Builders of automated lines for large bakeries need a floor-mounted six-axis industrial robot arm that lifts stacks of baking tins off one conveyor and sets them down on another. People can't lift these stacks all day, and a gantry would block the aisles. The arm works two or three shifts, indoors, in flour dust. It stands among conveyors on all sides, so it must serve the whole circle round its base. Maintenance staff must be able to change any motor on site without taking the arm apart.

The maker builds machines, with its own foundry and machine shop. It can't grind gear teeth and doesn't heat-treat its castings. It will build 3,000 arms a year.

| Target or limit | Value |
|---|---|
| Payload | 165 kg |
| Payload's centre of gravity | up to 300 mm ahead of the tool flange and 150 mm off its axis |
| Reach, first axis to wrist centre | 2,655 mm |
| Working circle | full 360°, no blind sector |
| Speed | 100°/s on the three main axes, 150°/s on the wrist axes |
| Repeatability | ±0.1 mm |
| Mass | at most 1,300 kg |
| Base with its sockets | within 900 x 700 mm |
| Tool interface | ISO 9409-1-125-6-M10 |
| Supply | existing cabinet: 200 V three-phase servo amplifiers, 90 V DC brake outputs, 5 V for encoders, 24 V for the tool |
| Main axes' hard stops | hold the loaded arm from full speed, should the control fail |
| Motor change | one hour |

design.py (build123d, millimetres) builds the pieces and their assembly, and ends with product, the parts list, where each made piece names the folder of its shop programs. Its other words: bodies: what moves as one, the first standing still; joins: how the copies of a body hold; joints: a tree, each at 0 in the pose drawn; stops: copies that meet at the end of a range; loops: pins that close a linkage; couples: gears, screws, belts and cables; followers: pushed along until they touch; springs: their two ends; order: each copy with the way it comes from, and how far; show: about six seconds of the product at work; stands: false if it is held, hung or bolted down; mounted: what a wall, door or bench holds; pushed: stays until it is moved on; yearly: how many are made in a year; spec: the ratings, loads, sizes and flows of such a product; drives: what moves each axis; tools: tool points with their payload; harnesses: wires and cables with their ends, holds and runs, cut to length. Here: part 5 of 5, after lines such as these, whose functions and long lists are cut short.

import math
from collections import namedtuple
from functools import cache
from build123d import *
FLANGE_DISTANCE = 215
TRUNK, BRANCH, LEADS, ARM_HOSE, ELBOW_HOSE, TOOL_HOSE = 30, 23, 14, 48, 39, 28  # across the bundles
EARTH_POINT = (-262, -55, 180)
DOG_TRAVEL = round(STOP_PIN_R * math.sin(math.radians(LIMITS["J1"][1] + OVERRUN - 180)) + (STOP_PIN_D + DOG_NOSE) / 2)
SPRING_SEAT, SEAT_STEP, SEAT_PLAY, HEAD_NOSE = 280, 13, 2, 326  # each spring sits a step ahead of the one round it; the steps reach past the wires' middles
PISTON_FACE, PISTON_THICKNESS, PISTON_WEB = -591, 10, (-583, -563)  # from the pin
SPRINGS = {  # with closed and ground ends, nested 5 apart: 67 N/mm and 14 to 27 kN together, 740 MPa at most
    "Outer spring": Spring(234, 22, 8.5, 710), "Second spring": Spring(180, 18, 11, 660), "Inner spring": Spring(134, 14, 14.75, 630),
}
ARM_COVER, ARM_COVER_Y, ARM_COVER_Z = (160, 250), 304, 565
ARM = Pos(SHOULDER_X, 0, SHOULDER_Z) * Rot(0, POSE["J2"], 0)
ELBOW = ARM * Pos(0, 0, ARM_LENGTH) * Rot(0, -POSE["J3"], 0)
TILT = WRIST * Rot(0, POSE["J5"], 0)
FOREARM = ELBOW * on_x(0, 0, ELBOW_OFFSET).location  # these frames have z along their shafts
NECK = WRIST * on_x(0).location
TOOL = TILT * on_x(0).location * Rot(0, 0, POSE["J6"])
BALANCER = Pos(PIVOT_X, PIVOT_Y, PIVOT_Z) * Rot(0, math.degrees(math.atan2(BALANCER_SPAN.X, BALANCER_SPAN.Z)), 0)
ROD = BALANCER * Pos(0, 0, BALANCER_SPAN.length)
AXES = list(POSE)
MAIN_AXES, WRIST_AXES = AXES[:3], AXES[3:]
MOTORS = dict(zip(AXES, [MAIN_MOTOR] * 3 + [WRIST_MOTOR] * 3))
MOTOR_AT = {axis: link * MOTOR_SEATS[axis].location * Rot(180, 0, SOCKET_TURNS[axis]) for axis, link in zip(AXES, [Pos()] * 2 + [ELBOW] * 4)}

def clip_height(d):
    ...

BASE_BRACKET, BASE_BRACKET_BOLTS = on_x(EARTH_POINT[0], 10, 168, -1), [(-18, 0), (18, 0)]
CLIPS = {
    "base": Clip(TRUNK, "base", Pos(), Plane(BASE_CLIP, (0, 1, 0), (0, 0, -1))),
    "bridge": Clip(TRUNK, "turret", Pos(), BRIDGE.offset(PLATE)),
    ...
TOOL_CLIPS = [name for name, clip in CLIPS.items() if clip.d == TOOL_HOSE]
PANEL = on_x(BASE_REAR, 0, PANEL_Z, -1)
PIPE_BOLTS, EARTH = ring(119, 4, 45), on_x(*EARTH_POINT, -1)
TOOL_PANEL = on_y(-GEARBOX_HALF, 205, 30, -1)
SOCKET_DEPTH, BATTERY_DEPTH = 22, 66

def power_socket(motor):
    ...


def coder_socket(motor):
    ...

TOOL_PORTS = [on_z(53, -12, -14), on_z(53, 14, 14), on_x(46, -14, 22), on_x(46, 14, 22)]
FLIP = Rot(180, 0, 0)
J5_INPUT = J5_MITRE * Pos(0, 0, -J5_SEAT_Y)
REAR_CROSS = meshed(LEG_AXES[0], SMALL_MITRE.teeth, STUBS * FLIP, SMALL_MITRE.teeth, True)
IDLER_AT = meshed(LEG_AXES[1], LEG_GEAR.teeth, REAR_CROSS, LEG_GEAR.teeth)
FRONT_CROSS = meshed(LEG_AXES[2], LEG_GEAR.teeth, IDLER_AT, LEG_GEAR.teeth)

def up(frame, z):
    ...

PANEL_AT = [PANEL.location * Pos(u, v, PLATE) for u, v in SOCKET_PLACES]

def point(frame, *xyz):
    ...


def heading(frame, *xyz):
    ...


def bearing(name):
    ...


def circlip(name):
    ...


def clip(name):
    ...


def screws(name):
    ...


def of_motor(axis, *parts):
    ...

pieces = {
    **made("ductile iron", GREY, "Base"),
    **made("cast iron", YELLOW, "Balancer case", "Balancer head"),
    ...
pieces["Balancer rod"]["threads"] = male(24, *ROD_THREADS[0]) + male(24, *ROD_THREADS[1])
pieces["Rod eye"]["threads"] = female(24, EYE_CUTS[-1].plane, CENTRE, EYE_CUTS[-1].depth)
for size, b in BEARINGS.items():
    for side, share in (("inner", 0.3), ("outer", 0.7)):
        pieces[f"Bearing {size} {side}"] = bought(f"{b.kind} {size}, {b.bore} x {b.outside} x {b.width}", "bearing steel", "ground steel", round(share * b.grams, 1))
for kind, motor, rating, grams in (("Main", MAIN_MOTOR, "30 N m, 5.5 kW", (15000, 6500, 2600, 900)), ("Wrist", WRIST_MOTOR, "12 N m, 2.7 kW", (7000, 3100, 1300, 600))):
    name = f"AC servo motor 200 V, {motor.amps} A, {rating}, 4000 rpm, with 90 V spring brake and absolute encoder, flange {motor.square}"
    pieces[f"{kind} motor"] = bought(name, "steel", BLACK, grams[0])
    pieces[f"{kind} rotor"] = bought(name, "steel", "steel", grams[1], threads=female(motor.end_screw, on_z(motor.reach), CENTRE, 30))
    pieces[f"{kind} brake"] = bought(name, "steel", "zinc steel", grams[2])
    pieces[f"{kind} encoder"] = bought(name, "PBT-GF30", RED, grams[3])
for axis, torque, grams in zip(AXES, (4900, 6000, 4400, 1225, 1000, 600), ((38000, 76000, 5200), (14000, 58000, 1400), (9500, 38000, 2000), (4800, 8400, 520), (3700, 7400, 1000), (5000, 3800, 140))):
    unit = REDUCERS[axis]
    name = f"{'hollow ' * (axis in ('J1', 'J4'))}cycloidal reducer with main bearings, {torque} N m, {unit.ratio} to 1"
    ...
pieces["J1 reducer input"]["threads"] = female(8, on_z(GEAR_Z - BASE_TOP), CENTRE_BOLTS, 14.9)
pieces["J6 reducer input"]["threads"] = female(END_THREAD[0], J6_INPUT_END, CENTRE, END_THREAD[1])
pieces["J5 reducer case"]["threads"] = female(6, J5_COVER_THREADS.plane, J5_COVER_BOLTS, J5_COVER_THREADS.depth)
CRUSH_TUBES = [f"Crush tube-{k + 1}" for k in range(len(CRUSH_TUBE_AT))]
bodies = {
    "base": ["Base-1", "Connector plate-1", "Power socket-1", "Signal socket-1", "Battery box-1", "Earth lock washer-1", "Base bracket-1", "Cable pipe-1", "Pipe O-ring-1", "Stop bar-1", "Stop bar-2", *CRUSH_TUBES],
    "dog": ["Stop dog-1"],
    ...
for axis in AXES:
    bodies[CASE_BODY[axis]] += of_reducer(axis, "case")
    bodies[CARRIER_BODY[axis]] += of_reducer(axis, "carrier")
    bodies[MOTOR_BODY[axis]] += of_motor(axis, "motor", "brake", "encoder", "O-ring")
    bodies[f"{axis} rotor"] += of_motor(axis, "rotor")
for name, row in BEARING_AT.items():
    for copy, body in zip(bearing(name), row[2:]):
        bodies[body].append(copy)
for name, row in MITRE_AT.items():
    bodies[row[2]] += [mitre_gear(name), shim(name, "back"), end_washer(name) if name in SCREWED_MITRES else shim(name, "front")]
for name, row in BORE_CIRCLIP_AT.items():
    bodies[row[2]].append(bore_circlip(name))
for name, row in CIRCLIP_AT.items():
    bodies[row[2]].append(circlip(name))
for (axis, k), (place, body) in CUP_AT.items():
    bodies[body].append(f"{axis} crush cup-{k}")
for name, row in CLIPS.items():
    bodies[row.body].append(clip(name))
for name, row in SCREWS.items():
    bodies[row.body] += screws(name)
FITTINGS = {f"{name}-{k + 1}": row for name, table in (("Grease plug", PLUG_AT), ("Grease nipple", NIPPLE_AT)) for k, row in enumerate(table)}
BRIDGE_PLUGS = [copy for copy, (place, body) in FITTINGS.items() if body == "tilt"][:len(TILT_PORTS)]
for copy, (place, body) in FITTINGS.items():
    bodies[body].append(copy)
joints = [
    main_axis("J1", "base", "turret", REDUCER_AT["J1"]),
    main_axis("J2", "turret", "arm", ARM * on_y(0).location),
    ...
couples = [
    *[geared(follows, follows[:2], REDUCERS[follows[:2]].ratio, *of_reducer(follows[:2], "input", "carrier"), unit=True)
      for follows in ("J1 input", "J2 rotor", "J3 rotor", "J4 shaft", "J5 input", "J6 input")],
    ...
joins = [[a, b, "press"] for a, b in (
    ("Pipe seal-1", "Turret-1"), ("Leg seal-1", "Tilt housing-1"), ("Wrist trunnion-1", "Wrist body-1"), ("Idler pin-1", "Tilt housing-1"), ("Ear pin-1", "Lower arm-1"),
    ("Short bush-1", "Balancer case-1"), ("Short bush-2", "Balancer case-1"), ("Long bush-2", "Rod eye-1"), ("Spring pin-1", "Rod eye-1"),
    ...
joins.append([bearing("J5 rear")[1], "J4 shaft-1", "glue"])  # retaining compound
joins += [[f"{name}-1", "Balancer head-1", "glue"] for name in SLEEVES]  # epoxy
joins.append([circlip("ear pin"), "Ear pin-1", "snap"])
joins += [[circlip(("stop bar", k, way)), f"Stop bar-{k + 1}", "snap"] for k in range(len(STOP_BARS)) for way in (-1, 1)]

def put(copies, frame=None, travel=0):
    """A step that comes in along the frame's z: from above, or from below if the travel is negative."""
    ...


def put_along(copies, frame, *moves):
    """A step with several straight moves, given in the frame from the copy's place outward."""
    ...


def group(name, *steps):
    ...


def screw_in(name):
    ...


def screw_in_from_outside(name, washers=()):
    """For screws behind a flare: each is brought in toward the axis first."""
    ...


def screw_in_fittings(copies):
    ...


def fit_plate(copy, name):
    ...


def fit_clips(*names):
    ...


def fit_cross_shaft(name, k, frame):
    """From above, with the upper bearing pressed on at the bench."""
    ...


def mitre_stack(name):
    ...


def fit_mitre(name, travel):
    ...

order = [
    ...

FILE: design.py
    group("wrist", put("Tilt housing-1"), *screw_in_fittings(BRIDGE_PLUGS), put("Leg seal-1", REAR_CROSS, 50), put("Idler pin-1", IDLER_AT, 45), *fit_cross_shaft("front cross", 2, FRONT_CROSS),
          put_along("Cross spacer-2", TILT, (0, -50, 0), (70, 0, 0)),
          *[put_along(copy, TILT, (0, -30, 0), (70, 0, 0)) for copy in (bearing("front cross low"), *mitre_stack("front cross"))],
          put("Wrist body-1", NECK, -200), put("@trunnion", REAR_CROSS, 80), *fit_cross_shaft("rear cross", 1, REAR_CROSS),
          put("Cross spacer-1", REAR_CROSS, -160), put(bearing("rear cross low"), REAR_CROSS, -140), *fit_mitre("rear cross", 130),
          put("@idler", IDLER_AT, 30), put(circlip("idler pin"), IDLER_AT, 15),
          put("@cartridge", NECK, -230), screw_in("cartridge"), put("@J5 reducer", J5_INPUT, 80), screw_in("J5 carrier"), screw_in("J5 case"), *fit_plate("J5 cover-1", "J5 cover"),
          *fit_plate("Gear cover-1", "gear cover"), put("@J6 reducer", TOOL, 40), screw_in("J6 case"), *fit_plate("Tool flange-1", "J6 carrier"),
          put("@J4 reducer", NECK, -30), screw_in("J4 carrier")),
    put("@wrist", NECK, 180), *screw_in_from_outside("J4 case"),
    *screw_in_fittings(copy for copy in FITTINGS if copy not in BRIDGE_PLUGS),
    *fit_plate("Shoulder bracket-1", "shoulder bracket"), *fit_plate("Elbow bracket-1", "elbow bracket"), *fit_plate("Tool socket-1", "tool socket"),
    *fit_plate("Earth lock washer-1", "earth"),
    # The harness is laid here, and its clips are closed round it
    group("base bracket", put("Base bracket-1"), *fit_clips("base")), put("@base bracket", BASE_BRACKET.location, 320), screw_in("base bracket"),
    *fit_clips("bridge", "table", "apron", "J2 leads", "shoulder", "arm", "elbow"),
    put_along(clip("gearbox"), ELBOW, (0, 0, -10), (-55, 0, 0), (0, -350, 0)), screw_in("gearbox clip"), put("Conduit rail-1", ELBOW, 20), *fit_clips(*TOOL_CLIPS),
    group("panel", put("Connector plate-1"), put(["Power socket-1", "Signal socket-1", "Battery box-1"], PANEL.location, 80), screw_in("sockets")),
    put("@panel", PANEL.location, 80), screw_in("connector plate"), *fit_plate("Channel cover-1", "channel cover"), *fit_plate("Cable guard-1", "cable guard"),
]


# ---------------------------------------------------------------- wiring
# The rails come through the two panel sockets from the controller's cabinet, which holds the drivers, the fuses and the stop circuit:
#   motors   200 V, three phases and earth, from six servo amplifiers: 0.85 N m/A, so 35 A each for J1 to J3 (94 A for a second) and 14 A each for J4 to J6;
#            these are the stall currents, and J1 holds no weight, so the trunk never carries them all at once
#   brakes   90 V DC, 0.4 A each, from the brake outputs, through the signal socket; the springs close them without it
#   coders   5 V, 0.3 A each, and one serial pair each, to the servo card; 6 V from the battery box keeps their counts
#   tool     24 V, 1 A, and four signals, to the junction box at the elbow
#   earth    one wire to a screw in the base; turret and elbow have theirs through the motors' frames
def held(name):
    seat = CLIPS[name].link * CLIPS[name].plane.location
    return {"by": clip(name), "after": "@base bracket" if name == "base" else clip(name), "at": point(seat, 0, 0, clip_height(CLIPS[name].d)), "along": heading(seat, 0, 1, 0)}


def plug(copy, by, frame, **more):
    row = [round(v, 6) for v in frame.z_axis.direction.cross(Vector(more["exit"]))] if "exit" in more else heading(frame, 0, 1, 0)
    return {"on": copy, "by": by, "at": point(frame), "out": heading(frame), "row": row, **more}


def breakout(frame, at, along):
    return {"at": point(frame, *at), "along": heading(frame, *along)}


def led(frame, *points):
    return [point(frame, *p) for p in points]


EXITS = {"J1": [0, 1, 0], "J2": [0, 0, -1], "J3": heading(FOREARM), "J4": heading(FOREARM), "J5": heading(ELBOW, 1, 0, -1), "J6": heading(ELBOW, 1, 0, -1)}
ends = {
    "power": plug("Power socket-1", "heavy-duty 25", up(PANEL_AT[0], -SOCKET_DEPTH) * FLIP, amps=40, mm2=10, keyed="coding pins"),
    "signal": plug("Signal socket-1", "heavy-duty 64", up(PANEL_AT[1], -SOCKET_DEPTH) * FLIP, amps=10, mm2=2.5, keyed="coding pins"),
    "battery": plug("Battery box-1", "JST XH 12", up(PANEL_AT[2], -BATTERY_DEPTH) * FLIP),
    "tool": plug("Tool socket-1", "M12 8", ELBOW * TOOL_PANEL.location * TOOL_PORTS[0].location, exit=heading(ELBOW, -1, 0, 0)),
    "earth": {"on": screws("earth")[0], "by": "ring M6", "at": list(EARTH_POINT), "out": [0, 0, -1], "row": heading(EARTH.location)},
}
wires, cables = [["PE", "power.25", "earth.1", "10 mm2 PTFE green-yellow flex 600 V", 0]], []

for k, axis in enumerate(AXES):
    motor, coder = f"{axis} power", f"{axis} coder"
    ends[motor] = plug(*of_motor(axis, "motor"), f"{MOTORS[axis].socket.size} 6", MOTOR_AT[axis] * power_socket(MOTORS[axis]).location, exit=EXITS[axis], keyed="length and label")
    ends[coder] = plug(*of_motor(axis, "encoder"), "M12 8", MOTOR_AT[axis] * coder_socket(MOTORS[axis]).location, exit=EXITS[axis], keyed="length and label")
    size, amps = "10 mm2" if axis in MAIN_AXES else "2.5 mm2", MOTORS[axis].amps
    cores = [("U", 1, "brown", amps), ("V", 2, "black", amps), ("W", 6, "grey", amps), ("PE", 3, "green-yellow", 0)]  # pin 3 is the socket's leading earth contact
    wires += [[f"{axis} {net}", f"power.{4 * k + n}", f"{motor}.{pin}", f"{size} PTFE {colour} flex 600 V", load] for n, (net, pin, colour, load) in enumerate(cores, 1)]
    wires += [[f"{axis} {net}", f"signal.{53 + 2 * k + n}", f"{motor}.{4 + n}", f"AWG20 PTFE {colour} flex 600 V", 0.4] for n, (net, colour) in enumerate((("BK+", "red"), ("BK-", "blue")))]
    wires += [[net, f"battery.{2 * k + pin}", f"{coder}.{4 + pin}", f"AWG24 PTFE {colour} flex 600 V", 0.01] for pin, net, colour in ((1, "+6V", "red"), (2, "0VB", "black"))]
    cores = [("+5V", "brown 0.5 mm2", 0.3), ("0V", "white 0.5 mm2", 0.3), (f"{axis} SD+", "green", 0.02), (f"{axis} SD-", "yellow", 0.02)]
    cables.append({"kind": "2x0.25 + 2x0.5 screened robot torsion cable, 360 deg/m", "d": 5.8, "from": "signal", "to": coder,
                   "cores": [[net, str(4 * k + pin), str(pin), colour, load] for pin, (net, colour, load) in enumerate(cores, 1)]})
TOOL_CORES = [("+24V", "brown", 1), ("GND", "white", 1), ("RI1", "green", 0.02), ("RI2", "yellow", 0.02), ("RO1", "grey", 0.2), ("RO2", "pink", 0.2)]


def tool_cable(start, end, first_pin):
    return {"kind": "6x0.25 screened robot torsion cable, 360 deg/m", "d": 6.1, "from": start, "to": end,
            "cores": [[net, str(first_pin + k), str(k + 1), colour, load] for k, (net, colour, load) in enumerate(TOOL_CORES)]}


def sleeved(*via, cover="sleeve"):
    return {"via": list(via), "cover": cover}


harnesses = [{
    "name": "Arm", "after": screws("earth")[0], "ends": ends, "wires": wires, "cables": [*cables, tool_cable("signal", "tool", 25)],
    "holds": {
        **{name: held(name) for name in CLIPS if name not in TOOL_CLIPS},
        "panel": breakout(Pos(), (-280, 0, 62), (1, 0, 0)), "crown": breakout(Pos(), (-135, -25, 600), (0, 0, -1)), "J2": breakout(Pos(), (425, -245, 530), (0.7, 0, 0.7)),
        "J3": breakout(ELBOW, (115, -150, -70), (0, 0, -1)), "fork": breakout(ELBOW, (125, -110, 65), (0, -1, 0)),
    },
    "runs": [
        # The leads behind the connector plate let it be drawn off and laid aside
        sleeved("power", 290, [-335, -105, 135], [-315, -110, 85], [-350, -55, 50], "panel"), sleeved("signal", 260, [-335, -20, 160], [-320, 40, 130], [-345, 25, 75], "panel"),
        sleeved("battery", 350, [-335, 85, 160], [-305, 120, 110], [-360, 95, 55], [-355, 25, 52], "panel"), ["earth", 170, [-300, -50, 110], [-330, -20, 75], "panel"], sleeved("panel", 91, "base"),
        sleeved("base", 775, [-60, 0, 70], [0, 0, 170], [0, 0, 400], "bridge"),  # along J1 the sleeve is a loose one, in which each wire twists by itself
        sleeved("bridge", 310, [-68, -14, 760], "crown"),
        sleeved("crown", 300, [-190, -35, 540], [-232, -45, 610], "J1 power"), sleeved("crown", 380, [-190, -30, 530], [-230, -45, 630], "J1 coder"),
        sleeved("crown", 405, [-80, -45, 480], [44, -48, 440], [83, -110, 422], "J2 leads", 430, [130, -240, 440], [300, -245, 480], "J2"),
        sleeved("J2", 145, "J2 power"), sleeved("J2", 140, "J2 coder"),
        sleeved("crown", 325, [-110, -15, 470], [-72, 40, 420], "table", 325, [120, 230, 412], "apron"),
        sleeved("apron", 480, [345, 330, 490], [325, 335, 660], "shoulder", 775, *led(ARM, (32, 318, 300), (60, 279, 440), (64, 277, ARM_COVER_Z), (62, 279, 690)), "arm", cover="grey conduit 36"),
        sleeved("arm", 1000, *led(ARM, (100, 390, 1000)), *led(ELBOW, (240, 440, 140), (400, 300, 160)), "elbow", cover="grey conduit 29"),
        sleeved("elbow", 245, *led(ELBOW, (300, 50, 95), (235, 15, 60)), "gearbox", cover="grey sleeve"), sleeved("gearbox", 150, *led(ELBOW, (125, -35, 68)), "fork"),
        sleeved("gearbox", 195, *led(ELBOW, (115, 40, 115)), "J4 power"), sleeved("gearbox", 260, *led(ELBOW, (115, 20, 130), (50, 40, 185)), "J4 coder"),
        sleeved("fork", 170, *led(ELBOW, (120, -160, 20)), "J3"), sleeved("J3", 145, "J3 power"), sleeved("J3", 130, "J3 coder"),
        sleeved("fork", 200, *led(ELBOW, (110, -185, 75)), "J6 power"), sleeved("fork", 220, *led(ELBOW, (80, -175, 80)), "J6 coder"),
        sleeved("fork", 290, *led(ELBOW, (125, -175, 130)), "J5 power"), sleeved("fork", 305, *led(ELBOW, (110, -165, 130)), "J5 coder"),
        ["fork", 180, *led(ELBOW, (115, -190, 55)), "tool"],
    ],
}, {
    "name": "Tool", "after": "Conduit rail-1",  # it goes on to the gripper
    "ends": {"box": plug("Tool socket-1", "M12 8", ELBOW * TOOL_PANEL.location * TOOL_PORTS[2].location, keyed="pins in place of sockets"),
             "gripper": {"by": "open", "body": "tilt", "at": point(TILT * CLIPS["wrist"].plane.location, 0, 20, clip_height(TOOL_HOSE)), "out": heading(TILT, 0, -1, 0)}},
    "holds": {name: held(name) for name in TOOL_CLIPS},
    "cables": [tool_cable("box", "gripper", 1)],
    "runs": [
        ["box", 620, *led(ELBOW, (390, -160, 40), (370, -140, 140), (320, -105, 230), (325, -50, 315)), "forearm 1"],
        sleeved("forearm 1", 171, "forearm 2", 171, "forearm 3", 1560, *led(ELBOW, (960, 50, 365), (1080, 160, 240), (1180, 130, 0), (1300, -20, -90), (1390, -150, 0)), "wrist",
                21, "gripper", cover="conduit 21"),
    ],
}]

# Torque at the joint: the motor's (30 or 12 N m) x the ratio x 0.8, within the reducer's rating; peaks are the reducers' limits.
RATINGS = {"J1": (3100, 9000, 130), "J2": (4800, 13000, 115), "J3": (4400, 10000, 125), "J4": (1150, 2900, 180), "J5": (1000, 2500, 180), "J6": (600, 1500, 260)}
COUPLED = {"J5": {"with": "J4"}, "J6": {"with": "J5"}}  # the motor of J6 turns with J4 as well

product = {
    "name": "Six-axis industrial robot, 165 kg payload",
    "yearly": 3000,
    "pieces": pieces,
    "bodies": bodies,
    "joins": joins,
    "joints": joints,
    "couples": couples,
    "loops": [{"between": ["balancer rod", "arm"], "at": point(ROD), "axis": [0, 1, 0]}],
    "springs": [{"copy": f"{name}-1", "from": ["balancer rod", point(ROD, 0, 0, PISTON_FACE + k * SEAT_STEP)], "to": ["balancer", point(BALANCER, 0, 0, SPRING_SEAT + k * SEAT_STEP)]}
                for k, name in enumerate(SPRINGS)],
    "followers": [{"joint": "dog", "between": ["Stop dog-1", "Stop pin-1"], "pushed": True}],
    "stops": [{"joint": "dog", "at": way * DOG_TRAVEL, "between": ["Stop dog-1", copy]} for way, copy in zip((-1, 1), CRUSH_TUBES[::2])],
    "drives": [{"joint": axis, "by": of_motor(axis, "motor", "rotor"), "rated": rated, "peak": peak, "speed": speed, "brake": True, **COUPLED.get(axis, {})} for axis, (rated, peak, speed) in RATINGS.items()],
    "tools": [{"on": "Tool flange-1", "at": point(TOOL, 0, 0, FLANGE_DISTANCE), "payload_kg": 165}],
    "harnesses": harnesses,
    "order": order,
    "show": [
        {"move": {"J2": 16, "J3": 35, "J4": -90, "J5": 120, "J6": 45}, "seconds": 1.3},
        {"move": {"J2": -40, "J3": 60, "J4": -90, "J5": 198, "J6": 90}, "seconds": 1.2},
        {"move": {"J1": -100, "J2": -10, "J3": 70, "J4": -90, "J5": 175, "J6": 0}, "seconds": 1.3},
        {"move": {"J1": -100, "J2": 32, "J3": 80, "J4": -90, "J5": 146, "J6": -90}, "seconds": 1.1},
        {"move": {"J1": 0, "J2": 0, "J3": 0, "J4": 0, "J5": 0, "J6": 0}, "seconds": 1.6},
    ],
    "stands": False,
    "mounted": ["Base-1"],
    "spec": {"grams": 1090000, "mates": [["Tool flange-1", "PCD 125"]]},
}
